**Background**

A builder of small assembly lines needs a level oval indexing conveyor. It carries workpieces past robots and hand stations, all stepping forward together. Each line is built to order for a single customer, so the stations differ every time and the conveyor doesn't. About 60 are needed a year, in batches.

**Goals**

- 24 carriers, twelve in a straight row on each side.
- 3 kg on every carrier.
- One step, fully loaded, in 1 s or less.
- At a taught station, carriers stop within 0.6 mm from step to step.
- A damaged carrier comes off without opening the loop.
- Nothing stands above the carrier tops, so fixtures may overhang.

**Constraints**

- Fixtures: two 5 mm dowels 85 mm apart, four M4 screws on 85 x 50 mm. The outer edge of each carrier has two M5 threads 80 mm apart and three M4 threads 10 mm apart, for a locator that a customer may add.
- Room: 360 mm across the loop and 1,600 mm along it, moving parts included; 1,100 mm of floor depth.
- Carrier tops 800 to 900 mm above the floor, on a stand with at least 350 mm of depth free behind the loop for station equipment.
- 90 kg at most, without workpieces.
- Exposed parts bear a 200 N push down by hand. Empty and not yet anchored, the stand doesn't tip under 200 N pushed level at carrier height.
- 220 V supply, 400 W motor power. The controls stand in a box of their own. Emergency stop to IEC 60204-1, category 1.
- Dry indoor hall, 10 to 40 °C, two shifts. The line's own enclosure keeps people out while it runs.

The maker is a conveyor and linear-guide firm with sawing, turning, milling, routing, grinding, hardening and sheet-metal work, and suppliers of castings, extrusions, mouldings, weldments, coatings and drive parts.

The designer's answer:

**One loop, one pitch**

All carriers step together, so none needs a motor of its own. That rules out a linear-motor track, whose gain is independent movement. A toothed belt could pull the loop, but every carrier would need a clamp that bends round the pulley with it. A roller chain can be bought with extended pins, which push a carrier positively and let it lift off. I take 08A, 12.7 mm pitch.

Extended pins belong on outer links, so the links per carrier must be even. Six give 76.2 mm, less than the 85 mm fixture pattern. Ten give 127 mm and a loop about 1,710 mm long, over the limit. Eight give 101.6 mm, and the plate can be 96 mm long. A 16-tooth sprocket then makes one step exactly half a turn, and the chain closes at 192 links.

The chain can't guide the carriers, so they run on a hardened V-rail 25 mm wide, with arcs of 100 mm radius. From the origin flag to the switch bracket that makes about 320 mm across. Arcs of 125 mm would make 370 mm and miss the limit.

**Four rollers that fit both straight and arc**

Pivoting bogies would follow any curve, but add joints and play to 24 carriers. Four fixed rollers do it if their spacing is right. Across the rail they stand 47 mm apart. Along it the inner pair is 38 mm apart and the outer pair 48.5 mm. On the arc the inner pair sits at √(76.5² − 19²) = 74.10 mm from the centre and the outer at √(123.5² − 24.25²) = 121.10 mm, again 47 mm apart. With 38 mm for both pairs the arc would ask 47.9 mm, and the carriage would jam.

The outer studs are eccentric by 2.5 mm. They take out the play, and turned outward they open the carriage by 4.4 mm. At 3 mm it clears the V and lifts off rail and pins.

On the arc the carriage rides 2.4 mm further in and turns relative to its link. So the chain bracket, milled from C45, has two slots 17 mm long for the pins. The pins drive on the slots' outer flanks with 0.22 mm of play in all.

**Torque, and what gives way first**

I plan a step of 0.8 s with 0.2 s ramps: 300 degrees a second at the sprocket. I estimate 9 N m for inertia and 4 for friction, to be measured. That is 13 N m, or 400 N at the 32.5 mm pitch radius.

| Member | Torque at the sprocket |
|---|---|
| Needed | 13 N m |
| Drive's torque limit | 20 N m |
| Coupling, rated / lets go | 25 / 30 N m |
| Reducer, rated | 40 N m |
| 400 W servo, 1.27 N m x 40 | 51 N m before losses |

The motor turns at 50 x 40 = 2,000 rpm of its 3,000. It has more torque than the job asks; the coupling is the limit.

In a jam, 20 N m puts 614 N on one extended pin, 3.65 mm above its keeper plate: about 360 MPa in a 3.98 mm pin. At 30 N m it is about 540 MPa, so the ball detent must let go there. It cuts off the rotor's momentum but not that of the other carriages. Their share must be worked out, and the total set against the chain supplier's strength for the pins, before release.

Each C45 shaft runs in two 6004 bearings, centred 18 mm apart, with the chain 23 mm above the upper one. At release that bearing carries 922 x 41/18 = 2.1 kN on the drive shaft. On the idler, with both strands taut, it carries twice that, 4.2 kN, against a static rating of about 5 kN. The drive hangs below the base plate, because nothing may stand above the carriers.

Both shaft units slide 7 mm outward on jack screws. That lengthens the loop by 28 mm, or 1.15%, for chain tolerance and 1% of wear. The arcs stay put, so the slots in the brackets absorb the shift.

**Base, track and stand**

The base plate is 18 mm aluminium 6061, about 14 kg. In steel it would be about 41 kg and take the whole past 90 kg. Its thickness takes blind M6 threads from below, drilled 15.5 mm deep. Routing cuts the rails' screw and dowel holes and the shaft slots in one set-up, which places them to each other.

The rails are 100Cr6, with induction-hardened, ground Vs. Both arcs come from one turned ring. The cut leaves each end 1.75 mm short, and the straights are longer by that much. Every rail can shift 0.4 mm on its screws, so the six joints can be closed and set flush. Grease enters from below through the straights, and the rollers carry it round.

The chain hangs on the sprocket teeth slightly below the floors of its HDPE guides, so each guide's mouth has a 2.5 mm ramp to lift it. The guide screws clamp steel sleeves, and slots at the outer two let the plastic grow with heat.

A welded stand would carry the load, but 40 x 80 mm profile also gives slots for station equipment. The loop stands near the front of a 760 mm deep frame. With feet under the front legs, 171 N at carrier height would tip it. Four outriggers move the feet out, and it takes (45 kg x 0.238 m + 26 kg x 0.448 m) x 9.81 / 0.843 m = 260 N.

At 60 a year everything is cut from stock. The 1,440 carriage plates could be cast, but every bore and thread would still need machining. The rollers, chain, bearings, coupling, reducer, servo, switch and fasteners are bought.

**Leads, assembly and service**

No wire goes to a carriage. The motor and encoder leads are clipped under the base plate and end in plugs. An inductive switch at the plate's edge sees a steel flag on one carriage. An earth lead bridges the anodised motor support.

The stand comes first, then base plate, track, shaft units and tensioners. Coupling, motor support, reducer and servo follow from below, sprockets, guides and chain from above, then the carriages one at a time, and last the flag, switch and cable clips. The motor support comes off without opening the bearings, and two guarded windows give access to the coupling.

**Check against the brief**

- 24 carriers, twelve a side, with fixture holes: met, dowels 85 mm apart and M4 threads on 85 x 50 mm.
- Locator holes: met on 23 carriers, missed on the one with the origin flag, which covers its three M4 threads. Before release the flag must move to threads of its own, clear of the locator; the model still has it on the customer's.
- Straight rows: missed at their ends. The outermost carrier at each end of a row already enters the arc and stands turned by about 5 degrees, so ten a side stand straight. Before release the buyer must choose: a loop of 26 carriers, about 1,530 mm long, with one on each arc and twelve straight a side, or four end stations that work on a turned carrier. The model still has the loop of 24 carriers, with neither change made. For the longer loop, torque and overhang must be worked out again; for the end stations, the 0.6 mm stop must be tested, as the rollers have play where straight meets arc.
- 3 kg each: the roller supplier must confirm the tilting load when a hand also pushes on a plate's edge. To be tested.
- Step in 1 s: planned at 0.8 s, to be tested.
- Stops within 0.6 mm: I expect 0.5 mm, to be tested. Only the chain places the carriers. At 1% wear their pitch has grown by 1 mm, so stations must be taught again after each tensioning.
- Carrier removable: met, the studs open it by 4.4 mm and it needs 3 mm.
- Nothing above the carriers: met; the highest parts, the roller studs, end 0.5 mm below the tops.
- Room: met, about 320 mm across, 1,430 mm along and 977 mm of floor depth.
- Height: met, 843 mm, adjustable by 12 mm either way.
- Free depth behind: met, 428 mm.
- Mass: met by estimate, 71 kg, or 75 kg if the outriggers come on top.
- 200 N down: the switch bracket is the worst sheet part, 156 MPa at its screws against 235 MPa yield. The rollers are to be tested.
- 200 N level: met by calculation, 260 N.
- 220 V, 400 W: met, the servo is rated at both, and the step takes 13 N m x 5.24 rad/s = 68 W at the sprocket.
- Controls in their own box: the leads end in plugs for it, but the box isn't in the model yet and must be laid out.
- Category 1 stop: the drive brakes under power, then torque is removed 0.2 s later. I estimate 10 degrees of run-on, to be tested.
- 10 to 40 °C: met for the guides, whose slots allow 0.75 mm each way; HDPE needs about 100 mm x 0.0002 x 30 = 0.6 mm. The base plate grows about 0.4 mm more than the steel rails and chain, so rail joints and chain tension must be checked at both extremes. Chain life over two shifts is to be tested.

Two other weak spots remain. A carriage moves three times as fast on the arc as on the straight, with 2.7 m/s² sideways, so loose workpieces need a nest. And both ends of the base plate overhang the stand, so their sag under full load must be measured.

design.py (build123d, millimetres) builds the pieces and their assembly, and ends with product, the parts list, where each made piece names the folder of its shop programs. Its other words: bodies: what moves as one, the first standing still; joins: how the copies of a body hold; joints: a tree, each at 0 in the pose drawn; couples: gears, screws, belts and cables; followers: pushed along until they touch; cables: drawn only; order: each copy with the way it comes from, and how far; show: about six seconds of the product at work; carries: the load of its use; yearly: how many are made in a year; spec: the ratings, loads, sizes and flows of such a product; drives: what moves each axis; tools: tool points with their payload. Part 1 of 2:

FILE: design.py
"""Oval ring-rail indexing conveyor: 24 carriages on a V-rail, pulled round by a roller chain, on its trestle."""
from math import cos, hypot, radians, sin, sqrt, tan

from build123d import *


# Chain, ISO 606 08A
CHAIN_PITCH = 12.7
CHAIN_ROLLER_D, CHAIN_PIN_D, CHAIN_PIN_L = 7.92, 3.98, 16.6
CHAIN_INSIDE, CHAIN_PLATE_T, CHAIN_SIDE_PLAY = 7.85, 1.5, 0.15
INNER_PLATE_H, OUTER_PLATE_H = 12, 10.4
CHAIN_Z = 17  # heights in the conveyor count from the top of the base plate

# Oval
PER_RUN, LINKS_PER_CARRIAGE, TEETH = 12, 8, 16
PITCH = LINKS_PER_CARRIAGE * CHAIN_PITCH
INDEX_ANGLE = 360 * LINKS_PER_CARRIAGE / TEETH
STRAIGHT = (PER_RUN - 1) * PITCH
END_X = STRAIGHT / 2
ARC_R = 100
PITCH_R = CHAIN_PITCH / 2 / sin(radians(180 / TEETH))
CHAIN_Y = CHAIN_PITCH / 2 / tan(radians(180 / TEETH))

# Metric threads and their holes
THREAD_PITCH = {4: 0.7, 5: 0.8, 6: 1, 8: 1.25, 12: 1.75}
CLEARANCE = {4: 4.5, 5: 5.5, 6: 6.6, 8: 9}
COUNTERBORE = {4: 8, 5: 9.5, 6: 11}
SINK_D = {4: 9, 6: 13.5}  # ISO 10642
LEAD_IN = 0.5

# V-rail
RAIL_W, RAIL_H, RAIL_HEAD, RAIL_FOOT, ROOT_R = 25, 12.5, 6, 15, 0.5
V_ANGLE, V_APEX = 70, 13
V_Z = RAIL_H - RAIL_HEAD / 2
V_SLOPE = tan(radians(V_ANGLE / 2))
ARC_CUT = 1.75  # both arcs are halves of one ring; the straights make up what the cut takes from each end
RAIL_L = END_X + ARC_CUT  # each straight is two butted lengths, which fit the mill and the blacking bath
RAIL_SCREW_SEAT, RAIL_HOLE = 7, 5.8  # ISO 273 coarse: each rail shifts 0.4 any way on its screws, to close and line up its joints
RAIL_SCREW_PITCH, RAIL_SCREW_COUNT = 85, 7
RAIL_SCREW_X = [(k - (RAIL_SCREW_COUNT - 1) / 2) * RAIL_SCREW_PITCH for k in range(RAIL_SCREW_COUNT)]
ARC_SCREW_ANGLES = [-84, -75, -45, -15, -6, 6, 15, 45, 75, 84]
DOWEL_D, DOWEL_L, DOWEL_UP, DOWEL_HOLE, REAMER_ROOM = 5, 12, 4, 4.2, 1
DOWEL_SLOT_L, DOWEL_SLOT_W = 7, 5.2
GREASE_X, GREASE_WAY, GREASE_WAY_H, BLEED_D = 2.5 * RAIL_SCREW_PITCH, 3, 10.5, 1.5  # grease is fed through each straight to both Vs
SEAL_BORE, SEAL_CORD, SEAL_SEAT, NIPPLE_THREAD, NIPPLE_STUB = 5, 1.5, 1.2, 8, 5.5
SEAL_D = SEAL_BORE + 2 * SEAL_CORD

# Carriage
PLATE_L, PLATE_W, PLATE_T, PLATE_Z = 96, 80, 14, 21
PLATE_TOP = PLATE_Z + PLATE_T
ROLLER_Y, INNER_SPAN, OUTER_SPAN = 23.5, 38, 48.5
# Long-throw eccentrics. Turned outward they open the carriage by 4.4: at 3 it lifts off the rail whole, and at 4 an outer roller passes the base plate's edge.
ECCENTRIC, LOBE_ANGLE = 2.5, 50  # as set, each lobe points this far from the plate's middle toward the rail
STUD_D, STUD_SHANK, NUT_BORE_D, NUT_BORE_DEPTH = 8, 5, 19, 7.5
FIXTURE_SPAN, FIXTURE_WIDTH = 85, 50
EDGE_M4_PITCH, EDGE_M5_SPAN, EDGE_DEPTH = 10, 80, 9
WHEEL_D, WHEEL_W, WHEEL_BORE, WHEEL_PLAY = 25, 14, 13, 0.02
NUT_AF, NUT_H, NUT_FLANGE_D = 13, 6, 17
BAR_L, BAR_W, BAR_H, BAR_SCREW_SPAN = 76, 7, 13, 66
TONGUE_W, TONGUE_L, TONGUE_T, TONGUE_ROOT_R, TONGUE_TIP_R = 38, 37, 7, 3.5, 2
PIN_SLOT_W, PIN_SLOT_L, PIN_SLOT_Y = 4.4, 17, 24.5
PIN_SLOT_SPAN = 12.5  # the pins drive on the outer flanks; the inner ones give room for the 12 degrees that a link skews at full take-up
PIN_UP = 8  # the extended pins stand this far above the others

# Base plate
BASE_W, BASE_T, BASE_CHAMFER = 230, 18, 1
WINDOW_X, WINDOW_L, WINDOW_W, WINDOW_R = -28, 72, 40, 12
MOUNT_X, SPARE_MOUNT_X, MOUNT_Y, MOUNT_SEAT = 276, 176, 11, 7.5
RAIL_THREAD, GUIDE_THREAD, UNDER_THREAD = 11, 10, 13

# Chain guide
GUIDE_X, GUIDE_L, GUIDE_W, GUIDE_H = 296, 260, 24, 21
GROOVE_W, GROOVE_Z, RELIEF_W, RELIEF_Z = 13, 9.8, 6, 8
FLARE_L, FLARE_W, RAMP_H = 10, 17, 2.5
GUIDE_SCREW_PITCH, GUIDE_SEAT, GUIDE_GROWTH = 100, 3, 1.5
SLEEVE_D, SLEEVE_FLANGE_D, SLEEVE_FLANGE_T, SLEEVE_HOLE, SLEEVE_RECESS = 6, 9, 1, 6.3, 9.5

# Sprocket, ISO 606 tooth form
SPROCKET_D, TOOTH_W, SEAT_R, SEAT_ANGLE, FLANK_R = 71, 7.2, 4, 125, 20
TOOTH_TAPER, TOOTH_TAPER_H = 1, 4
HUB_D, HUB_UP, HUB_DOWN, HUB_ROOT_R = 31, 9, 13, 1  # from the teeth's middle; the brackets pass 1 mm over the hub
CAP_D, CAP_T, CAP_CHAMFER = 24, 6, 1  # and 1.6 mm beside the cap at full take-up
CAP_TOP = CHAIN_Z + HUB_UP + CAP_T

# Shaft unit
SHAFT_D, BEARING_D, BEARING_W, INNER_RING_D = 20, 42, 12, 27  # bearing 6004-2RS
SLIP, PRESS = 0.03, 0.01
COLLAR_D, SPACER_L, SPACER_PLAY = 25, 6, 0.2
STACK = 2 * BEARING_W + SPACER_L
HUB_Z = CHAIN_Z - HUB_DOWN
SHAFT_TOP, CAP_THREAD = CHAIN_Z + HUB_UP - 0.5, 12
THREAD_RELIEF_D, THREAD_RELIEF_W, THREAD_TOP, THREAD_END, THREAD_CHAMFER = 18.4, 2, -31.5, -39.5, 0.8  # M20 x 1
LOCKNUT_D, LOCKNUT_H = 32, 7.7  # size KM4, with a friction ring
STUB_D, STUB_END = 16, -59
HUB_KEY = (6, 18, 3.5, 2.8)  # DIN 6885: width, length, depth in the shaft, depth in the hub
HUB_KEY_Z = (HUB_Z + SHAFT_TOP) / 2
STUB_KEY, STUB_KEY_Z = (5, 14, 3, 2.3), -49.5
SPIGOT_D, SPIGOT_PLAY, LIP_D, LIP_T = 52, 0.2, 36, 3
SHIELD_BORE, SHIELD_Z = 26, 1  # the housing closes in on the collar under the hub, as a labyrinth over the upper bearing's seal
FLANGE_W, FLANGE_D, FLANGE_T, FLANGE_SLOT_X, FLANGE_SLOT_Y, SUPPORT_SCREW_SPAN = 90, 136, 14, 22, 54, 68
FLANGE_Z = -BASE_T - FLANGE_T
COVER_D, COVER_T, COVER_PCD, COVER_THREAD, PILOT_PLAY = 64, 4, 52, 7.5, 0.04
COVER_NOSE = -STACK - FLANGE_Z
WASHER_T = 1.6

# Drive
SUPPORT_H, SUPPORT_FLOOR, SUPPORT_BORE, SUPPORT_PILOT, SUPPORT_CORNER = 89, 10, 62, 4.5, 5
SUPPORT_WINDOW_W, SUPPORT_WINDOW_H, SUPPORT_WINDOW_R, SUPPORT_WINDOW_Z = 48, 63, 7, 46.5
SUPPORT_SCREW_SEAT, REDUCER_SCREW_SEAT = 10, 5
GUARD_W, GUARD_H, GUARD_T, GUARD_SCREW_SPAN, GUARD_THREAD = 58, 85, 2, 75, 8
SUPPORT_Z = FLANGE_Z - SUPPORT_H
COUPLING_D, COUPLING_L, COUPLING_HUB, DETENT_L = 56, 70, 20, 25
COUPLING_Z = THREAD_END - COUPLING_L / 2
CLAMP_X, CLAMP_Y, CLAMP_Z = 17, -7, 25.5
FRAME, MOTOR_SHAFT_D, RATIO = 60, 14, 40  # 60 mm frame of reducer and servo
REDUCER_PILOT, REDUCER_PCD, REDUCER_BODY, REDUCER_L = 40, 52, 60, 92
SERVO_PILOT, SERVO_PCD, SERVO_FLANGE, SERVO_L, ENCODER_L = 50, 70, 7, 74, 22
SERVO_Z = SUPPORT_Z - REDUCER_L
POWER_OUTLET, ENCODER_OUTLET, POWER_OUTLET_X, ENCODER_OUTLET_X, OUTLET_Y = 58, 10, 9, -9, 42
UNIT_THREAD = 11

# Chain tensioners, one at each end
# Slid inward, they give 4 mm of slack for the connecting link.
TAKE_UP, SLACKEN = 7, 1
SLIDE, SLIDE_X = TAKE_UP + SLACKEN, END_X + (TAKE_UP - SLACKEN) / 2
BLOCK_L, BLOCK_W, BLOCK_H, BLOCK_SCREW_SPAN, BLOCK_GAP = 50, 16, 20, 32, 3
JACK_Z, JACK_L = 10, 35
BLOCK_X = END_X - FLANGE_W / 2 - BLOCK_GAP - BLOCK_W / 2

FLAG_CARRIAGE, SHEET_CORNER_R = 18, 4
FLAG_W, FLAG_T, FLAG_UP, FLAG_DOWN, FLAG_OUT = 32, 3, 6, 16, 18
SWITCH_X, SWITCH_Y, SWITCH_L, SWITCH_GAP = PITCH / 2, 152, 45, 2
SWITCH_TOP = PLATE_Z + PLATE_T / 2 - FLAG_DOWN - SWITCH_GAP
STRAP_W, STRAP_T, STRAP_NOSE, STRAP_L, STRAP_TAB = 36, 4, 10, 80, 44
STRAP_SCREW_SPAN, STRAP_SCREW_Y, SWITCH_HOLE = 20, -46, 8.5
PLUG_HOLE, PLUG_DROP, PLUG_THREAD, PLUG_BACK = 12.4, 32, 20, 16  # IEC 61076-2-101, M12 x 1
LEAD_D, CLIP_DROP, CLIP_REACH, CLIP_W, CLIP_T = 6.5, 5, 11, 10, 2.5
ENCODER_CLIP_X, CLIP_Y, LEAD_SAG = -446, 55, 26  # between their clips the leads hang under the way of the jack screw's key
POWER_AT, ENCODER_AT, EARTH_AT = (-418, -95, -235), (-553, -95, -92), (-466, 36)
LUG_D, LUG_T, LUG_L, LUG_BARREL_D, LUG_BARREL_L, SERRATED_T = 9.5, 0.8, 18, 5.5, 10, 0.6
LUG_DROP = SERRATED_T + LUG_BARREL_D / 2

CELL, SLOT_W, SLOT_LIP, SLOT_ROOM, SLOT_SIDE, SLOT_FLOOR, SLOT_DEPTH, CORE_D = 40, 8.2, 4, 20, 7, 9, 12.5, 6.8
PROFILE_WALL, PROFILE_R, CORNER_VOID, SLOT_NUT_DEPTH = 2.5, 2.5, 5, 10.5
BEAM_L, LEG_L, STRETCHER_L = 640, 650, 760
BEARER_L, TIE_L = STRETCHER_L - 4 * CELL, BEAM_L - 4 * CELL
TRESTLE_X, TRESTLE_Y = 10, 210
GUSSET_L, GUSSET_W, GUSSET_T, GUSSET_HOLE = 40, 36, 6, 23
LEG_THREAD, KEY_HOLE, LEG_PLATE_L, LEG_PLATE_W, LEG_PLATE_T = 22, 7, 25, 18, 2.5  # two M8 in each end of a leg, their heads in the slots
OUTRIGGER_L, OUTRIGGER_W, OUTRIGGER_T, OUTRIGGER_NOSE, OUTRIGGER_REACH = 220, 40, 15, 145, 125
FOOT_D, FOOT_H, FOOT_NECK, FOOT_STUD, ANCHOR_SPAN = 80, 60, 26, 60, 60  # each foot levels by 12 up or down
LEG_Z = FOOT_H + CELL
BEAM_Z = LEG_Z + LEG_L
DECK_Z = BEAM_Z + CELL + BASE_T

UP = (Align.CENTER, Align.CENTER, Align.MIN)
DOWN = (Align.CENTER, Align.CENTER, Align.MAX)
BOTH = (-1, 1)


def polar(radius, angle):
    return radius * cos(radians(angle)), radius * sin(radians(angle))


def both_ways(points):
    """The points, and the same turned half round the middle of the oval."""
    return [(s * x, s * y) for s in (1, -1) for x, y in points]


# Hole patterns
ARC_SCREWS = [polar(ARC_R, a) for a in ARC_SCREW_ANGLES]
RAIL_X = [s * RAIL_L / 2 for s in BOTH]
RAIL_SCREWS = both_ways([(x + dx, -ARC_R) for x in RAIL_X for dx in RAIL_SCREW_X] + [(END_X + x, y) for x, y in ARC_SCREWS])
RAIL_DOWELS = both_ways([(END_X + ARC_R, 0)])
GREASE_POINTS = both_ways([(s * (RAIL_L / 2 + GREASE_X), -ARC_R) for s in BOTH])
GUIDES = both_ways([(s * GUIDE_X, -CHAIN_Y) for s in BOTH])
GUIDE_HOLES = [(k * GUIDE_SCREW_PITCH, 0) for k in (-1, 0, 1)]
GUIDE_SCREWS = [(x + dx, y) for x, y in GUIDES for dx, _ in GUIDE_HOLES]
MOUNT_SCREWS = [(a * MOUNT_X, b * MOUNT_Y) for a in BOTH for b in BOTH]
MOUNT_HOLES = MOUNT_SCREWS + [(a * SPARE_MOUNT_X, b * MOUNT_Y) for a in BOTH for b in BOTH]
SUPPORT_HOLES = [(a * SUPPORT_SCREW_SPAN / 2, b * SUPPORT_SCREW_SPAN / 2) for a in BOTH for b in BOTH]
FLANGE_SLOTS = [(a * FLANGE_SLOT_X, b * FLANGE_SLOT_Y) for a in BOTH for b in BOTH]
DRIVE_SCREWS, IDLER_SCREWS = ([(s * SLIDE_X + x, y) for x, y in FLANGE_SLOTS] for s in BOTH)
BLOCK_HOLES = [(0, s * BLOCK_SCREW_SPAN / 2) for s in BOTH]
BLOCK_SCREWS = both_ways([(BLOCK_X, y) for _, y in BLOCK_HOLES])
STRAP_HOLES = [(s * STRAP_SCREW_SPAN / 2, STRAP_SCREW_Y) for s in BOTH]
SWITCH_SCREWS = [(SWITCH_X + x, SWITCH_Y + y) for x, y in STRAP_HOLES]
PLUG_SEAT = Pos(0, STRAP_T - STRAP_L, PLUG_DROP) * Rot(90, 0, 0)
FLAG_HOLES = [(s * EDGE_M4_PITCH, 0) for s in BOTH]
GUARD_HOLES = [(0, s * GUARD_SCREW_SPAN / 2) for s in BOTH]
SUPPORT_WINDOWS = [Pos(0, s * FLANGE_W / 2, SUPPORT_WINDOW_Z) * Rot(-90 * s, 0, 0) for s in BOTH]
CLIPS = [(x, y) for x in (POWER_AT[0], ENCODER_CLIP_X) for y in (CLIP_Y, -CLIP_Y)]
CLIP_SCREWS = [(x + CLIP_REACH, y) for x, y in CLIPS]
COVER_HOLES = [polar(COVER_PCD / 2, 90 * k) for k in range(4)]
REDUCER_HOLES = [polar(REDUCER_PCD / 2, 45 + 90 * k) for k in range(4)]
SERVO_HOLES = [polar(SERVO_PCD / 2, 45 + 90 * k) for k in range(4)]
INNER_STUDS = [(s * INNER_SPAN / 2, ROLLER_Y) for s in BOTH]
LOBE_X, LOBE_Y = polar(ECCENTRIC, LOBE_ANGLE)
OUTER_STUDS = [(s * (OUTER_SPAN / 2 + LOBE_X), -ROLLER_Y - LOBE_Y) for s in BOTH]
LOBES = [Pos(x, y, PLATE_Z) * Rot(0, 0, angle) for (x, y), angle in zip(OUTER_STUDS, (LOBE_ANGLE, 180 - LOBE_ANGLE))]
WHEELS = INNER_STUDS + [(s * OUTER_SPAN / 2, -ROLLER_Y) for s in BOTH]
FIXTURE_DOWELS = [(s * FIXTURE_SPAN / 2, 0) for s in BOTH]
FIXTURE_HOLES = [(a * FIXTURE_SPAN / 2, b * FIXTURE_WIDTH / 2) for a in BOTH for b in BOTH]
EDGE_M4 = [k * EDGE_M4_PITCH for k in (-1, 0, 1)]
EDGE_M5 = [s * EDGE_M5_SPAN / 2 for s in BOTH]
BAR_SCREWS = [s * BAR_SCREW_SPAN / 2 for s in BOTH]
CLAMP_SCREWS = [Pos(-CLAMP_X, CLAMP_Y, s * CLAMP_Z) * Rot(90, 0, 0) for s in BOTH]
INPUT_SCREW = Pos(-11.5, -4, -79) * Rot(90, 0, 0)
LEG_X, LEG_Y = (BEAM_L - CELL) / 2, STRETCHER_L / 2 - CELL
BEAM_KEY_HOLES = [(a * LEG_X, b * CELL / 2) for a in BOTH for b in BOTH]
STRETCHER_KEY_HOLES = [(a * LEG_Y + b * CELL / 2, CELL / 2) for a in BOTH for b in BOTH]
LEG_CORES = [Pos(a * LEG_L / 2, b * CELL / 2) * Rot(0, 90 * a, 0) for a in BOTH for b in BOTH]
OUTRIGGER_HOLES = [(-hypot(CELL, CELL), 0), (0, 0)]  # it lies at 45 degrees under both slots of the stretcher
GUSSET_FACES = [Pos(GUSSET_HOLE, 0, 0), Pos(0, 0, GUSSET_HOLE) * Rot(0, 90, 0)]


def core_depth(d, depth):
    """How deep the tap drill goes under a thread of that depth."""
    return depth + 2.5 * THREAD_PITCH[d]


def tapped_hole(d, depth):
    """A blind tapped hole, from z = 0 downward."""
    with BuildPart(mode=Mode.PRIVATE) as hole:
        Cylinder(d / 2, depth, align=DOWN)
        Cylinder((d - THREAD_PITCH[d]) / 2, core_depth(d, depth), align=DOWN)
    return hole.part


def dowel_hole(depth):
    """A blind reamed hole, from z = 0 downward."""
    with BuildPart(mode=Mode.PRIVATE) as hole:
        Cylinder(DOWEL_D / 2, depth, align=DOWN)
        Cylinder(DOWEL_D / 2 - 0.1, depth + REAMER_ROOM, align=DOWN)
    return hole.part


def section(*points):
    """An outline of (radius, z) points to revolve about Z."""
    with BuildSketch(Plane.XZ, mode=Mode.PRIVATE) as outline:
        with BuildLine():
            Polyline(*points, close=True)
        make_face()
    return outline.sketch


def hexagon(across_flats, z):
    with BuildSketch(Plane.XY.offset(z), mode=Mode.PRIVATE) as outline:
        RegularPolygon(across_flats / 2, 6, major_radius=False)
    return outline.sketch


def at_height(points, z):
    return [Pos(x, y, z) for x, y in points]


def from_below(points, z):
    return [Pos(x, y, z) * Rot(180, 0, 0) for x, y in points]


def bent_strip(width, t, nose, length, tab):
    """A strip on z = 0, from y = nose to y = -length, where a tab is bent up."""
    with BuildPart() as strip:
        with BuildSketch(Plane.YZ) as side:
            Polygon((nose, 0), (nose, t), (t - length, t), (t - length, tab), (-length, tab), (-length, 0), align=None)
            fillet(side.vertices().sort_by_distance((t - length, t))[0], t)
            fillet(side.vertices().sort_by_distance((-length, 0))[0], 2 * t)
        extrude(amount=width / 2, both=True)
        corners = strip.edges().filter_by(Axis.Z).group_by(Axis.Y)[-1] + strip.edges().filter_by(Axis.Y).group_by(Axis.Z)[-1]
        fillet(corners, SHEET_CORNER_R)
    return strip.part


def rail_outline():
    """Across the rail and up: the foot, and the head with a V on each side."""
    land, flat = (V_APEX - RAIL_W / 2) * V_SLOPE, V_APEX - RAIL_HEAD / 2 / V_SLOPE
    under = RAIL_H - RAIL_HEAD
    side = [(RAIL_FOOT / 2, 0), (RAIL_FOOT / 2, under), (flat, under), (RAIL_W / 2, V_Z - land), (RAIL_W / 2, V_Z + land), (flat, RAIL_H)]
    with BuildSketch(mode=Mode.PRIVATE) as outline:
        Polygon(*side, *[(-u, z) for u, z in reversed(side)], align=None)
        fillet(outline.vertices().sort_by_distance((0, under))[:2], ROOT_R)
    return outline.sketch


# ---------------------------------------------------------------- track

def make_base_plate():
    with BuildPart() as part:
        with BuildSketch():
            SlotCenterToCenter(STRAIGHT, BASE_W)
        extrude(amount=-BASE_T)
        chamfer(part.edges().group_by(Axis.Z)[-1], BASE_CHAMFER)
        with BuildSketch():
            with Locations((WINDOW_X, 0)):
                RectangleRounded(WINDOW_L, WINDOW_W, WINDOW_R)
            with GridLocations(2 * SLIDE_X, 0, 2, 1):
                SlotCenterToCenter(SLIDE, SPIGOT_D)
        extrude(amount=-BASE_T, mode=Mode.SUBTRACT)
        with Locations(*MOUNT_HOLES):
            CounterBoreHole(CLEARANCE[6] / 2, COUNTERBORE[6] / 2, MOUNT_SEAT)
        with Locations(*GREASE_POINTS):
            CounterBoreHole(GREASE_WAY / 2, SEAL_D / 2, SEAL_SEAT)
        for places, hole in (
            (RAIL_DOWELS, dowel_hole(DOWEL_L - DOWEL_UP)),
            (RAIL_SCREWS, tapped_hole(5, RAIL_THREAD)),
            (GUIDE_SCREWS, tapped_hole(4, GUIDE_THREAD)),
            (from_below(DRIVE_SCREWS + IDLER_SCREWS + BLOCK_SCREWS, -BASE_T), tapped_hole(6, UNDER_THREAD)),
            (from_below(GREASE_POINTS, -BASE_T), tapped_hole(6, NIPPLE_THREAD)),
            (from_below(SWITCH_SCREWS + CLIP_SCREWS, -BASE_T), tapped_hole(4, GUIDE_THREAD)),
            (from_below([EARTH_AT], -BASE_T), tapped_hole(5, RAIL_THREAD)),
        ):
            with Locations(*places):
                add(hole, mode=Mode.SUBTRACT)
    return part.part


def make_straight_rail():
    """The four lengths are ground as a matched set. Each is clamped flush with its neighbours across the Vs before it is screwed tight."""
    with BuildPart() as part:
        extrude(Plane.YZ * rail_outline(), RAIL_L / 2, both=True)
        with Locations(*[(x, 0, RAIL_H) for x in RAIL_SCREW_X]):
            CounterBoreHole(RAIL_HOLE / 2, COUNTERBORE[5] / 2, RAIL_H - RAIL_SCREW_SEAT)
        with Locations((GREASE_X, 0)):
            Cylinder(GREASE_WAY / 2, GREASE_WAY_H, align=UP, mode=Mode.SUBTRACT)
        with Locations(Pos(GREASE_X, 0, V_Z) * Rot(90, 0, 0)):  # the rollers pick the grease up here and carry it round
            Hole(BLEED_D / 2)
    return part.part


def make_arc_rail():
    with BuildPart() as part:
        revolve(Plane.XZ * Pos(ARC_R, 0) * rail_outline(), Axis.Z)
        split(bisect_by=Plane.YZ.offset(ARC_CUT))
        with Locations(*at_height(ARC_SCREWS, RAIL_H)):
            CounterBoreHole(RAIL_HOLE / 2, COUNTERBORE[5] / 2, RAIL_H - RAIL_SCREW_SEAT)
        with BuildSketch():  # one dowel keeps its crown on the oval's centre line, along which it slides up to the straights
            with Locations((ARC_R, 0)):
                SlotOverall(DOWEL_SLOT_L, DOWEL_SLOT_W)
        extrude(amount=DOWEL_HOLE, mode=Mode.SUBTRACT)
    return part.part


def make_grease_nipple():
    """DIN 71412 A, M6"""
    with BuildPart() as part:
        revolve(section((0, -NIPPLE_STUB), (3, -NIPPLE_STUB), (3, 3.5), (2.2, 4.5), (2.2, 6), (3.25, 7), (3.25, 8), (2, 10), (0, 10)), Axis.Z)
        extrude(hexagon(7, 0), 3)
        Hole(1)
    return part.part


def make_grease_seal():
    with BuildPart() as part:
        Torus((SEAL_BORE + SEAL_CORD) / 2, SEAL_CORD / 2)
    return part.part


def make_chain_guide():
    end, throat = GUIDE_L / 2, GUIDE_L / 2 - FLARE_L
    wall = [(-end, -FLARE_W / 2), (-throat, -GROOVE_W / 2), (throat, -GROOVE_W / 2), (end, -FLARE_W / 2)]
    floor = [(-end, GROOVE_Z - RAMP_H), (-throat, GROOVE_Z), (throat, GROOVE_Z), (end, GROOVE_Z - RAMP_H)]
    with BuildPart() as groove:
        with BuildSketch():
            Polygon(*both_ways(wall), align=None)
        extrude(amount=GUIDE_H)
        with BuildSketch(Plane.XZ):  # a ramp in each mouth lifts the sagging chain onto the floor
            Polygon(*floor, (end, GUIDE_H), (-end, GUIDE_H), align=None)
        extrude(amount=GUIDE_W / 2, both=True, mode=Mode.INTERSECT)
    with BuildPart() as part:
        Box(GUIDE_L, GUIDE_W, GUIDE_H, align=UP)
        add(groove.part, mode=Mode.SUBTRACT)
        with Locations((0, 0, RELIEF_Z)):  # room for the pins' heads: the chain slides on its plates
            Box(GUIDE_L, RELIEF_W, GUIDE_H, align=UP, mode=Mode.SUBTRACT)
        for z, width in ((0, SLEEVE_HOLE), (GUIDE_SEAT, SLEEVE_RECESS)):
            with BuildSketch(Plane.XY.offset(z)):  # held in the middle; the ends are free to grow with heat
                Circle(width / 2)
                with Locations(*GUIDE_HOLES[::2]):
                    SlotCenterToCenter(GUIDE_GROWTH, width)
            extrude(amount=GUIDE_H, mode=Mode.SUBTRACT)
    return part.part


def make_guide_sleeve():
    """The guide's screw is tightened on this, steel on aluminium, and the plastic carries no preload"""
    with BuildPart() as part:
        Cylinder(SLEEVE_D / 2, GUIDE_SEAT, align=DOWN)
        Cylinder(SLEEVE_FLANGE_D / 2, SLEEVE_FLANGE_T, align=UP)
        Hole(CLEARANCE[4] / 2)
    return part.part


# ---------------------------------------------------------------- carriage: +x is the way it runs, +y the inside of the oval

def make_carriage_plate():
    def on_edge(side, xs):
        return [Pos(x, side * PLATE_W / 2, -PLATE_T / 2) * Rot(-90 * side, 0, 0) for x in xs]

    m4, m5 = tapped_hole(4, EDGE_DEPTH), tapped_hole(5, EDGE_DEPTH)
    with BuildPart() as part:
        Box(PLATE_L, PLATE_W, PLATE_T, align=DOWN)
        with Locations(*INNER_STUDS, *OUTER_STUDS):
            CounterBoreHole(STUD_D / 2, NUT_BORE_D / 2, NUT_BORE_DEPTH)
        levels = part.edges().group_by(Axis.Z)
        chamfer(levels[0] + levels[-1], LEAD_IN)
        with Locations(*FIXTURE_DOWELS):  # H7, to locate the customer's fixture
            Hole(DOWEL_D / 2)
        with Locations(*FIXTURE_HOLES):  # M4, to hold it
            Hole(4 / 2)
        with Locations(*on_edge(-1, EDGE_M4)):
            add(m4, mode=Mode.SUBTRACT)
        with Locations(*on_edge(-1, EDGE_M5), *on_edge(1, BAR_SCREWS)):
            add(m5, mode=Mode.SUBTRACT)
    return part.part


def make_chain_bracket():
    with BuildPart() as part:
        with BuildSketch() as plan:
            Rectangle(BAR_L, BAR_W, align=(Align.CENTER, Align.MIN))
            Rectangle(TONGUE_W, TONGUE_L, align=(Align.CENTER, Align.MIN))
            fillet(plan.vertices().group_by(Axis.Y)[1].sort_by(Axis.X)[1:3], TONGUE_ROOT_R)
            fillet(plan.vertices().group_by(Axis.Y)[-1], TONGUE_TIP_R)
        extrude(amount=BAR_H)
        with Locations((0, BAR_W, 0)):  # the chain passes under the tongue
            Box(BAR_L, TONGUE_L, BAR_H - TONGUE_T, align=(Align.CENTER, Align.MIN, Align.MIN), mode=Mode.SUBTRACT)
        with BuildSketch():
            with Locations(*[(s * PIN_SLOT_SPAN / 2, PIN_SLOT_Y) for s in BOTH]):
                SlotOverall(PIN_SLOT_L, PIN_SLOT_W, rotation=90)
        extrude(amount=BAR_H, mode=Mode.SUBTRACT)
        with Locations(*[Pos(x, 0, PLATE_T / 2) * Rot(90, 0, 0) for x in BAR_SCREWS]):
            Hole(CLEARANCE[5] / 2)
    return part.part


def make_v_roller():
    """The outer ring of a sealed double-row V-bearing."""
    root, rim, half = ROLLER_Y - V_APEX - WHEEL_PLAY, WHEEL_D / 2, WHEEL_W / 2
    mouth = (rim - root) * V_SLOPE
    side = [(rim, mouth), (rim, half - 0.5), (rim - 0.5, half), (WHEEL_BORE / 2, half)]
    with BuildPart() as part:
        revolve(section((root, 0), *side, *[(r, -z) for r, z in reversed(side)]), Axis.Z)
    return part.part


def roller_stud(offset):
    """Stud M8 x 1 with the bearing's inner ring; z = 0 is its shoulder under the plate."""
    top = V_Z + WHEEL_W / 2 - PLATE_Z + 0.05
    bottom, ring, tip = top - WHEEL_W - 0.1, WHEEL_BORE / 2 - 0.03, PLATE_T - 0.5
    with BuildPart() as part:
        with Locations((offset, 0, 0)):
            Cylinder(8, -top, align=DOWN)
            Cylinder(ring, -bottom, align=DOWN)
        with Locations((offset, 0, bottom)):
            Cylinder(8, 1, align=DOWN)
        Cylinder((STUD_D - SLIP) / 2, STUD_SHANK, align=UP)
        with Locations((0, 0, STUD_SHANK)):
            Cylinder(STUD_D / 2, tip - STUD_SHANK, align=UP)
        chamfer(part.edges().group_by(Axis.Z)[-1], LEAD_IN)
        extrude(hexagon(4, tip), -5, mode=Mode.SUBTRACT)
        if offset:
            with Locations((STUD_D / 2, 0, tip)):  # a notch shows where the lobe points
                Box(STUD_D, 0.8, 1, mode=Mode.SUBTRACT)
    return part.part


def make_concentric_stud():
    return roller_stud(0)


def make_eccentric_stud():
    return roller_stud(ECCENTRIC)


def make_stud_nut():
    """The nut and the washer that come with the roller, as one solid"""
    with BuildPart() as part:
        Cylinder(NUT_FLANGE_D / 2, 1.2, align=UP)
        extrude(hexagon(NUT_AF, 0), NUT_H)
        Hole(STUD_D / 2)
    return part.part


def make_origin_flag():
    """Its origin lies between its two screws, on the plate's outer edge"""
    strip = bent_strip(FLAG_W, FLAG_T, FLAG_UP, FLAG_DOWN, FLAG_OUT)
    with BuildPart() as part:
        add(strip)
        with Locations(*FLAG_HOLES):
            Hole(CLEARANCE[4] / 2)
    return part.part


# ---------------------------------------------------------------- chain

def link_plate(height):
    """The waisted outline of a chain plate."""
    x, y = polar(height / 2, 115)
    x, end = x + CHAIN_PITCH / 2, (CHAIN_PITCH + height) / 2
    with BuildSketch(mode=Mode.PRIVATE) as outline:
        with BuildLine():
            for s in BOTH:
                ThreePointArc((s * x, y), (s * end, 0), (s * x, -y))
                ThreePointArc((-x, s * y), (0, s * (y - x * tan(radians(12.5)))), (x, s * y))
        make_face()
    return outline.sketch


def chain_links():
    """The middle and heading of every link round the loop; the first is an outer link."""
    run = [Pos(k * CHAIN_PITCH - END_X, -CHAIN_Y) for k in range((PER_RUN - 1) * LINKS_PER_CARRIAGE)]
    wrap = [Pos(END_X, 0) * Rot(0, 0, k * 360 / TEETH) * Pos(0, -CHAIN_Y) for k in range(TEETH // 2)]
    return [Rot(0, 0, turn) * link for turn in (0, 180) for link in run + wrap]


def make_chain():
    """The closed loop as one solid"""
    links = chain_links()
    inner, outer = link_plate(INNER_PLATE_H), link_plate(OUTER_PLATE_H)
    with BuildPart() as inner_link:
        for s in BOTH:
            extrude(Pos(0, 0, s * CHAIN_INSIDE / 2) * inner, CHAIN_PLATE_T, dir=(0, 0, s))
        with GridLocations(CHAIN_PITCH, 0, 2, 1):
            Cylinder(CHAIN_ROLLER_D / 2, CHAIN_INSIDE)
    with BuildPart() as outer_link:
        for s in BOTH:
            extrude(Pos(0, 0, s * (CHAIN_INSIDE / 2 + CHAIN_PLATE_T + CHAIN_SIDE_PLAY)) * outer, CHAIN_PLATE_T, dir=(0, 0, s))
        with GridLocations(CHAIN_PITCH, 0, 2, 1):
            Cylinder(CHAIN_PIN_D / 2, CHAIN_PIN_L)
    with BuildPart() as part:
        add([place * (inner_link if k % 2 else outer_link).part for k, place in enumerate(links)], clean=False)
    return part.part


def make_drive_link():
    """What an extended-pin link has more than a plain one: two pin ends and their keeper plate."""
    with BuildPart() as part:
        extrude(link_plate(OUTER_PLATE_H), 1.2, dir=(0, 0, 1))
        with GridLocations(CHAIN_PITCH, 0, 2, 1):
            Cylinder(CHAIN_PIN_D / 2, PIN_UP, align=UP)
        chamfer(part.edges().group_by(Axis.Z)[-1], LEAD_IN)
    return part.part


def tooth_flank(offset=0):
    """One flank of the gap that lies on +X, moved out by offset: where it leaves the roller seat, and where it meets the tip circle."""
    ux, uy = polar(1, 180 - SEAT_ANGLE / 2)
    cx, cy = PITCH_R + (SEAT_R + FLANK_R) * ux, (SEAT_R + FLANK_R) * uy
    away, tip = hypot(cx, cy), SPROCKET_D / 2
    along = (tip ** 2 - FLANK_R ** 2 + away ** 2) / (2 * away)
    aside = sqrt(tip ** 2 - along ** 2)
    tx, ty = (along * cx + aside * cy) / away, (along * cy - aside * cx) / away
    grow = 1 + offset / FLANK_R
    return (PITCH_R + (SEAT_R - offset) * ux, (SEAT_R - offset) * uy), (cx + (tx - cx) * grow, cy + (ty - cy) * grow)


def make_sprocket():
    (sx, sy), (tx, ty) = tooth_flank()
    bore, hub, tip = SHAFT_D / 2, HUB_D / 2, SPROCKET_D / 2
    upper, lower = ([(bore, end - LEAD_IN), (bore + LEAD_IN, end), (hub - LEAD_IN, end), (hub, end - LEAD_IN), (hub, TOOTH_W / 2),
                     (tip - TOOTH_TAPER_H, TOOTH_W / 2), (tip, TOOTH_W / 2 - TOOTH_TAPER)] for end in (HUB_UP, HUB_DOWN))
    with BuildSketch() as gap:
        with BuildLine():
            ThreePointArc((sx, -sy), (PITCH_R - SEAT_R, 0), (sx, sy))
            RadiusArc((sx, sy), (tx, ty), -FLANK_R)
            RadiusArc((sx, -sy), (tx, -ty), FLANK_R)
            Polyline((tx, ty), (tip + 1, ty), (tip + 1, -ty), (tx, -ty))
        make_face()
    with BuildPart() as part:
        revolve(section(*upper, *[(r, -z) for r, z in reversed(lower)]), Axis.Z)
        fillet(part.edges().filter_by(GeomType.CIRCLE).sort_by_distance((hub, 0, 0))[:2], HUB_ROOT_R)
        with BuildSketch():
            with PolarLocations(0, TEETH, 180 / TEETH):
                add(gap.sketch)
            Rectangle(bore + HUB_KEY[3], HUB_KEY[0], align=(Align.MIN, Align.CENTER))
        extrude(amount=HUB_DOWN, both=True, mode=Mode.SUBTRACT)
    return part.part


# ---------------------------------------------------------------- shaft units

def key_seat(key, shaft_d, z):
    """The outline of a keyway, on its floor, open toward +X."""
    with BuildSketch(Plane.YZ.offset(shaft_d / 2 - key[2]), mode=Mode.PRIVATE) as outline:
        with Locations((0, z)):
            SlotOverall(key[1], key[0], rotation=90)
    return outline.sketch


def shaft_outline():
    """What both shafts share, from the top down: sprocket seat, collar, bearing seat, relief and thread M20 x 1."""
    hub, seat, thread, relief = (SHAFT_D - SLIP) / 2, (SHAFT_D + PRESS) / 2, SHAFT_D / 2, THREAD_RELIEF_D / 2
    seat_end = THREAD_TOP + THREAD_RELIEF_W
    return [(0, SHAFT_TOP), (hub - LEAD_IN, SHAFT_TOP), (hub, SHAFT_TOP - LEAD_IN), (hub, HUB_Z), (COLLAR_D / 2, HUB_Z),
            (COLLAR_D / 2, 0), (seat, 0), (seat, seat_end), (relief, seat_end), (relief, THREAD_TOP), (thread, THREAD_TOP),
            (thread, THREAD_END + THREAD_CHAMFER), (thread - THREAD_CHAMFER, THREAD_END)]


def make_drive_shaft():
    stub, hole = (STUB_D - SLIP) / 2, tapped_hole(6, CAP_THREAD)
    with BuildPart() as part:
        revolve(section(*shaft_outline(), (stub, THREAD_END), (stub, STUB_END + LEAD_IN), (stub - LEAD_IN, STUB_END), (0, STUB_END)), Axis.Z)
        extrude(key_seat(HUB_KEY, SHAFT_D, HUB_KEY_Z), HUB_KEY[0], mode=Mode.SUBTRACT)
        extrude(key_seat(STUB_KEY, STUB_D, STUB_KEY_Z), STUB_KEY[0], mode=Mode.SUBTRACT)
        with Locations((0, 0, SHAFT_TOP)):
            add(hole, mode=Mode.SUBTRACT)
    return part.part


def make_idler_shaft():
    hole = tapped_hole(6, CAP_THREAD)
    with BuildPart() as part:
        revolve(section(*shaft_outline(), (0, THREAD_END)), Axis.Z)
        extrude(key_seat(HUB_KEY, SHAFT_D, HUB_KEY_Z), HUB_KEY[0], mode=Mode.SUBTRACT)
        with Locations((0, 0, SHAFT_TOP)):
            add(hole, mode=Mode.SUBTRACT)
    return part.part


def make_end_cap():
    with BuildPart() as part:
        Cylinder(CAP_D / 2, CAP_T, align=DOWN)
        chamfer(part.edges().group_by(Axis.Z)[-1], CAP_CHAMFER)
        CounterSinkHole(CLEARANCE[6] / 2, SINK_D[6] / 2, counter_sink_angle=90)
    return part.part


def make_bearing_housing():
    bore, spigot = BEARING_D / 2, (SPIGOT_D - SPIGOT_PLAY) / 2
    hole = tapped_hole(4, COVER_THREAD)
    with BuildPart() as part:
        revolve(section((SHIELD_BORE / 2, LIP_T), (spigot - LEAD_IN, LIP_T), (spigot, LIP_T - LEAD_IN), (spigot, -BASE_T), (FLANGE_D / 2, -BASE_T),
                        (FLANGE_D / 2, FLANGE_Z), (bore + LEAD_IN, FLANGE_Z), (bore, FLANGE_Z + LEAD_IN), (bore, 0), (LIP_D / 2, 0),
                        (LIP_D / 2, SHIELD_Z), (SHIELD_BORE / 2, SHIELD_Z)), Axis.Z)
        with BuildSketch(Plane.XY.offset(FLANGE_Z)):
            Rectangle(FLANGE_W, 2 * FLANGE_D)
            with Locations(*FLANGE_SLOTS):
                SlotCenterToCenter(SLIDE, CLEARANCE[6], mode=Mode.SUBTRACT)
            with Locations(*SUPPORT_HOLES):  # M6, for the motor support, which fits either end
                Circle(6 / 2, mode=Mode.SUBTRACT)
        extrude(amount=LIP_T - FLANGE_Z, mode=Mode.INTERSECT)
        with Locations(*from_below(COVER_HOLES, FLANGE_Z)):
            add(hole, mode=Mode.SUBTRACT)
    return part.part


def make_bearing_cover():
    """Its nose holds the outer rings; its rim is the pilot of the motor support."""
    rim, nose = (COVER_D - PILOT_PLAY) / 2, (BEARING_D - PILOT_PLAY) / 2
    with BuildPart() as part:
        revolve(section((LIP_D / 2, COVER_NOSE), (nose - LEAD_IN, COVER_NOSE), (nose, COVER_NOSE - LEAD_IN), (nose, 0), (rim, 0),
                        (rim, LEAD_IN - COVER_T), (rim - LEAD_IN, -COVER_T), (LIP_D / 2, -COVER_T)), Axis.Z)
        with Locations(*from_below(COVER_HOLES, -COVER_T)):
            CounterSinkHole(CLEARANCE[4] / 2, SINK_D[4] / 2, counter_sink_angle=90)
    return part.part


def ring(outside, inside, height):
    with BuildPart() as part:
        Cylinder(outside / 2, height, align=UP)
        Hole(inside / 2)
    return part.part


def make_inner_spacer():
    return ring(COLLAR_D, SHAFT_D + SPACER_PLAY, SPACER_L)


def make_outer_spacer():
    return ring(BEARING_D - SPACER_PLAY, LIP_D, SPACER_L)


def make_locknut():
    with BuildPart() as part:
        Cylinder(LOCKNUT_D / 2, LOCKNUT_H, align=DOWN)
        chamfer(part.edges().group_by(Axis.Z)[-1], 3, 1.5, reference=part.faces().sort_by(Axis.Z)[-1])
        Hole(SHAFT_D / 2)
        with PolarLocations(LOCKNUT_D / 2, 4):
            Box(4, 4, LOCKNUT_H, align=DOWN, mode=Mode.SUBTRACT)
    return part.part


def make_key(key):
    with BuildPart() as part:
        with BuildSketch(Plane.YZ):
            SlotOverall(key[1], key[0], rotation=90)
        extrude(amount=key[0])
    return part.part


def make_tension_block():
    with BuildPart() as part:
        Box(BLOCK_W, BLOCK_L, BLOCK_H, align=DOWN)
        with Locations(*BLOCK_HOLES):
            Hole(CLEARANCE[6] / 2)
        with Locations(Pos(0, 0, -JACK_Z) * Rot(0, 90, 0)):  # M6
            Hole(6 / 2)
    return part.part


# ---------------------------------------------------------------- drive

def make_motor_support():
    seat, pilot, hole = REDUCER_PILOT / 2, COVER_D / 2, tapped_hole(4, GUARD_THREAD)
    with BuildPart() as part:
        Box(FLANGE_W, FLANGE_W, SUPPORT_H, align=UP)
        chamfer(part.edges().filter_by(Axis.Z), SUPPORT_CORNER)
        revolve(section((0, 0), (seat + LEAD_IN, 0), (seat, LEAD_IN), (seat, SUPPORT_FLOOR), (SUPPORT_BORE / 2, SUPPORT_FLOOR),
                        (SUPPORT_BORE / 2, SUPPORT_H - SUPPORT_PILOT), (pilot, SUPPORT_H - SUPPORT_PILOT), (pilot, SUPPORT_H - LEAD_IN),
                        (pilot + LEAD_IN, SUPPORT_H), (0, SUPPORT_H)), Axis.Z, mode=Mode.SUBTRACT)
        with BuildSketch(Plane.XZ):  # windows for the coupling's clamp screws
            with Locations((0, SUPPORT_WINDOW_Z)):
                RectangleRounded(SUPPORT_WINDOW_W, SUPPORT_WINDOW_H, SUPPORT_WINDOW_R)
        extrude(amount=FLANGE_W, both=True, mode=Mode.SUBTRACT)
        with Locations(*from_below(SUPPORT_HOLES, 0)):
            CounterBoreHole(CLEARANCE[6] / 2, COUNTERBORE[6] / 2, SUPPORT_SCREW_SEAT)
        with Locations(*at_height(REDUCER_HOLES, SUPPORT_FLOOR)):
            CounterBoreHole(CLEARANCE[5] / 2, COUNTERBORE[5] / 2, SUPPORT_FLOOR - REDUCER_SCREW_SEAT, SUPPORT_FLOOR)
        with Locations(*[window * at for window in SUPPORT_WINDOWS for at in at_height(GUARD_HOLES, 0)]):
            add(hole, mode=Mode.SUBTRACT)
    return part.part


def make_coupling_guard():
    with BuildPart() as part:
        with BuildSketch():
            RectangleRounded(GUARD_W, GUARD_H, SHEET_CORNER_R)
            with Locations(*GUARD_HOLES):
                Circle(CLEARANCE[4] / 2, mode=Mode.SUBTRACT)
        extrude(amount=GUARD_T)
    return part.part


def make_coupling():
    """Two slit, keyed hubs; between them the disc pack, and the ball detent that lets go in a jam, as one solid"""
    gap = COUPLING_L - 2 * COUPLING_HUB
    top, rim, pack_z = gap / 2, COUPLING_D / 2, -DETENT_L / 2
    with BuildPart() as part:
        for s, bore in ((1, STUB_D), (-1, MOTOR_SHAFT_D)):
            with BuildSketch(Plane.XY.offset(s * gap / 2)):
                Circle(COUPLING_D / 2)
                Circle(bore / 2, mode=Mode.SUBTRACT)
                Rectangle(bore / 2 + STUB_KEY[3], STUB_KEY[0], align=(Align.MIN, Align.CENTER), mode=Mode.SUBTRACT)
                Rectangle(COUPLING_D, 1.5, align=(Align.MAX, Align.CENTER), mode=Mode.SUBTRACT)
            extrude(amount=s * COUPLING_HUB)
            with BuildSketch(Plane.XY.offset(pack_z)):
                with PolarLocations(21, 2, s * 45):
                    Circle(4.5)
            extrude(amount=s * (gap - DETENT_L) / 2)
        revolve(section((13, top), (20, top), (20, top - 2), (25, top - 2), (25, top - 8), (22, top - 8), (22, top - 12), (rim, top - 12),
                        (rim, top - DETENT_L), (13, top - DETENT_L)), Axis.Z)
        with BuildSketch(Plane.XY.offset(pack_z)):
            Circle(COUPLING_D / 2 - 1)
            Circle(13, mode=Mode.SUBTRACT)
        extrude(amount=0.6, both=True)
        with Locations(*CLAMP_SCREWS):
            Cylinder(COUNTERBORE[5] / 2, COUPLING_D, align=UP, mode=Mode.SUBTRACT)
            Cylinder(CLEARANCE[5] / 2, -CLAMP_Y, align=DOWN, mode=Mode.SUBTRACT)
            Hole(5 / 2)
    return part.part


def make_reducer_case():
    with BuildPart() as part:
        Cylinder(REDUCER_PILOT / 2 - 0.01, 3, align=UP)
        Cylinder(FRAME / 2, REDUCER_BODY, align=DOWN)
        for z in (-22, -41):  # seams between the bearing case and the two ring gears
            revolve(section((FRAME / 2 - 0.5, z), (FRAME / 2, z + 0.5), (FRAME / 2, z - 0.5)), Axis.Z, mode=Mode.SUBTRACT)
        with BuildSketch(Plane.XY.offset(-REDUCER_BODY)):
            RectangleRounded(FRAME, FRAME, 5)
        extrude(amount=REDUCER_BODY - REDUCER_L)
        revolve(section((0, 3), (8.55, 3), (8.55, -21.9), (24, -21.9), (24, -60), (17.55, -60), (17.55, 4 - REDUCER_L),
                        (SERVO_PILOT / 2, 4 - REDUCER_L), (SERVO_PILOT / 2, -REDUCER_L), (0, -REDUCER_L)), Axis.Z, mode=Mode.SUBTRACT)
        with Locations(*REDUCER_HOLES, *from_below(SERVO_HOLES, -REDUCER_L)):
            Cylinder(5 / 2, UNIT_THREAD, align=DOWN, mode=Mode.SUBTRACT)
        with Locations(INPUT_SCREW):  # way for the key to the input clamp
            Cylinder(4.5, FRAME, align=UP, mode=Mode.SUBTRACT)
    return part.part


def make_reducer_output():
    """Planet carrier and keyed shaft."""
    with BuildPart() as part:
        revolve(section((0, 35), (6.5, 35), (MOTOR_SHAFT_D / 2, 34.5), (MOTOR_SHAFT_D / 2, 5), (8.5, 5), (8.5, -22), (23, -22),
                        (23, -58), (5, -58), (5, -42), (0, -42)), Axis.Z)
        extrude(key_seat(STUB_KEY, MOTOR_SHAFT_D, 22), STUB_KEY[0])
    return part.part


def make_reducer_input():
    """Sun pinion and the slit hub that clamps the motor's shaft."""
    with BuildPart() as part:
        revolve(section((0, -43), (4.5, -43), (4.5, -60.1), (17.5, -60.1), (17.5, -86), (MOTOR_SHAFT_D / 2, -86),
                        (MOTOR_SHAFT_D / 2, -61.5), (0, -61.5)), Axis.Z)
        with Locations((0, 0, -86)):
            Box(20, 1.5, 16, align=(Align.MAX, Align.CENTER, Align.MIN), mode=Mode.SUBTRACT)
        with Locations(INPUT_SCREW):
            Cylinder(COUNTERBORE[4] / 2, FRAME, align=UP, mode=Mode.SUBTRACT)
            Cylinder(CLEARANCE[4] / 2, 4, align=DOWN, mode=Mode.SUBTRACT)
            Hole(4 / 2)
    return part.part


def servo_outline(z):
    """The square body, its corners fluted for the flange screws."""
    with BuildSketch(Plane.XY.offset(z), mode=Mode.PRIVATE) as outline:
        Rectangle(FRAME, FRAME)
        with GridLocations(FRAME, FRAME, 2, 2):
            RectangleRounded(21, 21, 5, mode=Mode.SUBTRACT)
    return outline.sketch


def make_servo_stator():
    with BuildPart() as part:
        with BuildSketch():
            RectangleRounded(FRAME, FRAME, 5)
            with Locations(*SERVO_HOLES):
                Circle(CLEARANCE[5] / 2, mode=Mode.SUBTRACT)
        extrude(amount=-SERVO_FLANGE)
        extrude(servo_outline(0), -SERVO_L)
        Cylinder(SERVO_PILOT / 2 - 0.01, 3, align=UP)
        with Locations((POWER_OUTLET_X, OUTLET_Y, -POWER_OUTLET)):
            Box(18, 14, 16, align=(Align.CENTER, Align.MAX, Align.CENTER))
        revolve(section((0, 3), (7.55, 3), (7.55, -13.9), (15.5, -13.9), (15.5, -62.1), (5.05, -62.1), (5.05, -SERVO_L), (0, -SERVO_L)),
                Axis.Z, mode=Mode.SUBTRACT)
    return part.part


def make_servo_rotor():
    with BuildPart() as part:
        revolve(section((0, 30), (6.5, 30), (MOTOR_SHAFT_D / 2, 29.5), (MOTOR_SHAFT_D / 2, 3), (7.5, 3), (7.5, -14), (15, -14), (15, -62),
                        (5, -62), (5, -81), (14, -81), (14, -82), (0, -82)), Axis.Z)
    return part.part


def make_servo_encoder():
    with BuildPart() as part:
        extrude(servo_outline(0), -ENCODER_L)
        chamfer(part.edges().group_by(Axis.Z)[0], 2)
        with Locations((ENCODER_OUTLET_X, OUTLET_Y, -ENCODER_OUTLET)):
            Box(16, 14, 14, align=(Align.CENTER, Align.MAX, Align.CENTER))
        Cylinder(20, 14, align=DOWN, mode=Mode.SUBTRACT)
    return part.part

# ---------------------------------------------------------------- origin switch and leads

def make_switch_bracket():
    """It carries the switch in its nose, and the switch's plug in its tab."""
    strip = bent_strip(STRAP_W, STRAP_T, STRAP_NOSE, STRAP_L, STRAP_TAB)
    with BuildPart() as part:
        add(strip)
        Hole(SWITCH_HOLE / 2)
        with Locations(*STRAP_HOLES):
            Hole(CLEARANCE[4] / 2)
        with Locations(PLUG_SEAT):
            Hole(PLUG_HOLE / 2)
    return part.part


def make_switch_plug():
    """A keyed panel plug; z = 0 is the face of its flange, behind the tab."""
    with BuildPart() as part:
        revolve(section((0, -PLUG_BACK), (3.5, -PLUG_BACK), (6, -4), (6, PLUG_THREAD), (4.2, PLUG_THREAD), (4.2, PLUG_THREAD - 9),
                        (0, PLUG_THREAD - 9)), Axis.Z)
        extrude(hexagon(17, 0), -4)
        with Locations((4.2, 0, PLUG_THREAD)):
            Box(2, 1.2, 9, align=DOWN)
    return part.part


def make_earth_lug():
    """An insulated ring terminal; its wire leaves toward +X."""
    with BuildPart() as part:
        with BuildSketch():
            Circle(LUG_D / 2)
            Rectangle(LUG_L - LUG_BARREL_L / 2, 3, align=(Align.MIN, Align.CENTER))
            Circle(5.3 / 2, mode=Mode.SUBTRACT)
        extrude(amount=LUG_T)
        with Locations(Pos(LUG_L, 0, LUG_BARREL_D / 2 + 0.1) * Rot(0, 90, 0)):
            Cylinder(LUG_BARREL_D / 2, LUG_BARREL_L, align=DOWN)
    return part.part


def make_origin_switch():
    with BuildPart() as part:
        Cylinder(8 / 2, SWITCH_L, align=DOWN)
        chamfer(part.edges().filter_by(GeomType.CIRCLE), LEAD_IN)
    return part.part


def make_cable_clip():
    """Drawn shut on its lead, whose pull it takes."""
    with BuildPart() as part:
        with BuildSketch(Plane.XZ):
            Rectangle(CLIP_REACH + 5, CLIP_T, align=(Align.MIN, Align.MAX))
            with Locations((0, -CLIP_DROP)):
                Circle(CLIP_DROP)
                Circle(LEAD_D / 2, mode=Mode.SUBTRACT)
        extrude(amount=CLIP_W / 2, both=True)
        with Locations((CLIP_REACH, 0)):
            Hole(CLEARANCE[4] / 2)
    return part.part


def make_plug(d, length):
    """A keyed round plug that hangs from its gland at z = 0."""
    r = d / 2
    with BuildPart() as part:
        revolve(section((0, 0), (0.5 * r, 0), (0.8 * r, -0.1 * length), (0.8 * r, -0.3 * length), (0.7 * r, -0.3 * length),
                        (0.85 * r, -0.65 * length), (r, -0.65 * length), (r, -length), (0.7 * r, -length), (0.7 * r, -0.8 * length),
                        (0, -0.8 * length)), Axis.Z)
        with Locations((0.7 * r, 0, -length)):
            Box(2, 1.5, 0.2 * length, align=UP)
    return part.part


# ---------------------------------------------------------------- trestle

def profile_outline():
    """The 80 x 40 section with its six T-slots, anticlockwise."""
    half = [(SLOT_W / 2, 0), (SLOT_W / 2, SLOT_LIP), (SLOT_ROOM / 2, SLOT_LIP), (SLOT_ROOM / 2, SLOT_SIDE), (SLOT_FLOOR / 2, SLOT_DEPTH)]
    slot = [(-u, depth) for u, depth in half] + half[::-1]
    wide = [(s * CELL / 2 + u, depth - CELL / 2) for s in BOTH for u, depth in slot]
    narrow = [(CELL - depth, u) for u, depth in slot]
    return both_ways([(-CELL, -CELL / 2), *wide, (CELL, -CELL / 2), *narrow])


def profile_voids():
    """The middle hollow and the four in the corners."""
    x, y = CELL - PROFILE_WALL, CELL / 2 - PROFILE_WALL
    neck = (CELL - SLOT_ROOM) / 2 - PROFILE_WALL
    middle = both_ways([(neck, -y), (neck, -12), (14, -5.5), (14, 5.5), (neck, 12), (neck, y)])
    corner = [(x, y), (x - CORNER_VOID, y), (x - CORNER_VOID, y - CORNER_VOID), (x, y - CORNER_VOID)]
    return [middle] + [[(a * u, b * v) for u, v in corner[::a * b]] for a in BOTH for b in BOTH]


def profile(length, key_holes=(), tapped_cores=()):
    """A length along X, lying flat. A key reaches the screws of a leg through the key holes, from the opposite slot."""
    with BuildPart() as part:
        with BuildSketch(Plane.YZ):
            Polygon(*profile_outline(), align=None)
            fillet([v for v in vertices() if hypot(v.X, v.Y) > hypot(CELL, CELL / 2) - 1], PROFILE_R)
            for void in profile_voids():
                Polygon(*void, align=None, mode=Mode.SUBTRACT)
            with GridLocations(CELL, 0, 2, 1):
                Circle(CORE_D / 2, mode=Mode.SUBTRACT)
        extrude(amount=length / 2, both=True)
        for at in key_holes:
            with Locations(at):
                Hole(KEY_HOLE / 2)
        for at in tapped_cores:
            with Locations(at):
                Cylinder(8 / 2, LEG_THREAD, align=DOWN, mode=Mode.SUBTRACT)
    return part.part


def make_beam():
    return profile(BEAM_L, BEAM_KEY_HOLES)


def make_leg():
    return profile(LEG_L, tapped_cores=LEG_CORES)


def make_stretcher():
    return profile(STRETCHER_L, STRETCHER_KEY_HOLES)


def make_cross_tie():
    return profile(TIE_L)


def make_bearer():
    return profile(BEARER_L)


def make_corner_bracket():
    """Its two faces lie on z = 0 and x = 0."""
    with BuildPart() as part:
        with BuildSketch(Plane.XZ):
            Polygon((0, 0), (GUSSET_L, 0), (GUSSET_L, GUSSET_T), (GUSSET_T, GUSSET_L), (0, GUSSET_L), align=None)
        extrude(amount=GUSSET_W / 2, both=True)
        with Locations((GUSSET_T, 0, GUSSET_T)):
            Box(GUSSET_L, GUSSET_W - 7, GUSSET_L, align=(Align.MIN, Align.CENTER, Align.MIN), mode=Mode.SUBTRACT)
        with Locations(*GUSSET_FACES):
            Hole(CLEARANCE[8] / 2)
    return part.part


def make_slot_nut(d):
    """It lies along X in a slot of the face z = 0."""
    side = [(3.9, -2), (3.9, -SLOT_LIP), (9.5, -SLOT_LIP), (9.5, -6.8), (5.8, -SLOT_NUT_DEPTH)]
    with BuildPart() as part:
        with BuildSketch(Plane.YZ):
            Polygon(*[(-u, z) for u, z in side], *side[::-1], align=None)
        extrude(amount=10, both=True)
        Hole(d / 2)
    return part.part


def make_leg_plate():
    """It lies along X in a slot, and spreads the pull of a leg's screw over the lips."""
    with BuildPart() as part:
        Box(LEG_PLATE_L, LEG_PLATE_W, LEG_PLATE_T, align=UP)
        Hole(8.4 / 2)
    return part.part


def make_outrigger():
    """Its origin lies at the outer screw, on the stretcher's underside"""
    with BuildPart() as part:
        with Locations((OUTRIGGER_NOSE, 0)):
            Box(OUTRIGGER_L, OUTRIGGER_W, OUTRIGGER_T, align=(Align.MAX, Align.CENTER, Align.MAX))
        with Locations(*OUTRIGGER_HOLES):
            Hole(CLEARANCE[8] / 2)
        with Locations((OUTRIGGER_REACH, 0)):  # M12
            Hole(12 / 2)
    return part.part


def make_foot():
    """Once the line is levelled, two M8 floor anchors, which belong to the site, go through its holes"""
    with BuildPart() as part:
        revolve(section((0, 0), (FOOT_D / 2, 0), (FOOT_D / 2, 7), (20, 7), (10, FOOT_NECK - 8), (0, FOOT_NECK - 8)), Axis.Z)
        extrude(hexagon(17, FOOT_NECK), -8)
        Cylinder(12 / 2, FOOT_NECK + FOOT_STUD, align=UP)
        with GridLocations(0, ANCHOR_SPAN, 1, 2):
            Hole(CLEARANCE[8] / 2)
    return part.part


# ---------------------------------------------------------------- standard fasteners

def make_cap_screw(d, length):
    head, key = {4: (7, 3), 5: (8.5, 4), 6: (10, 5), 8: (13, 6)}[d]
    with BuildPart() as part:
        Cylinder(head / 2, d, align=UP)
        Cylinder(d / 2, length, align=DOWN)
        levels = part.edges().group_by(Axis.Z)
        chamfer(levels[0] + levels[-1], d / 10)
        extrude(hexagon(key, d), -0.55 * d, mode=Mode.SUBTRACT)
    return part.part


def make_countersunk_screw(d, length):
    with BuildPart() as part:
        revolve(section((0, 0), (1.12 * d, 0), (d / 2, -0.62 * d), (d / 2, -length), (0, -length)), Axis.Z)
        extrude(hexagon({4: 2.5, 6: 4}[d], 0), -0.44 * d, mode=Mode.SUBTRACT)
    return part.part


def make_button_screw(d, length):
    head, key, height = *{4: (7.6, 2.5), 8: (14, 5)}[d], 0.55 * d
    with BuildPart() as part:
        with BuildSketch(Plane.XZ):
            with BuildLine():
                side = Polyline((0.4 * d, height), (0, height), (0, -length), (d / 2, -length), (d / 2, 0), (head / 2, 0), (head / 2, 0.15 * height))
                RadiusArc(side @ 0, side @ 1, head / 2)
            make_face()
        revolve(axis=Axis.Z)
        extrude(hexagon(key, height), -0.35 * d, mode=Mode.SUBTRACT)
    return part.part


def make_thin_nut(d, across_flats):
    with BuildPart() as part:
        extrude(hexagon(across_flats, 0), d / 2)
        Hole(d / 2)
    return part.part
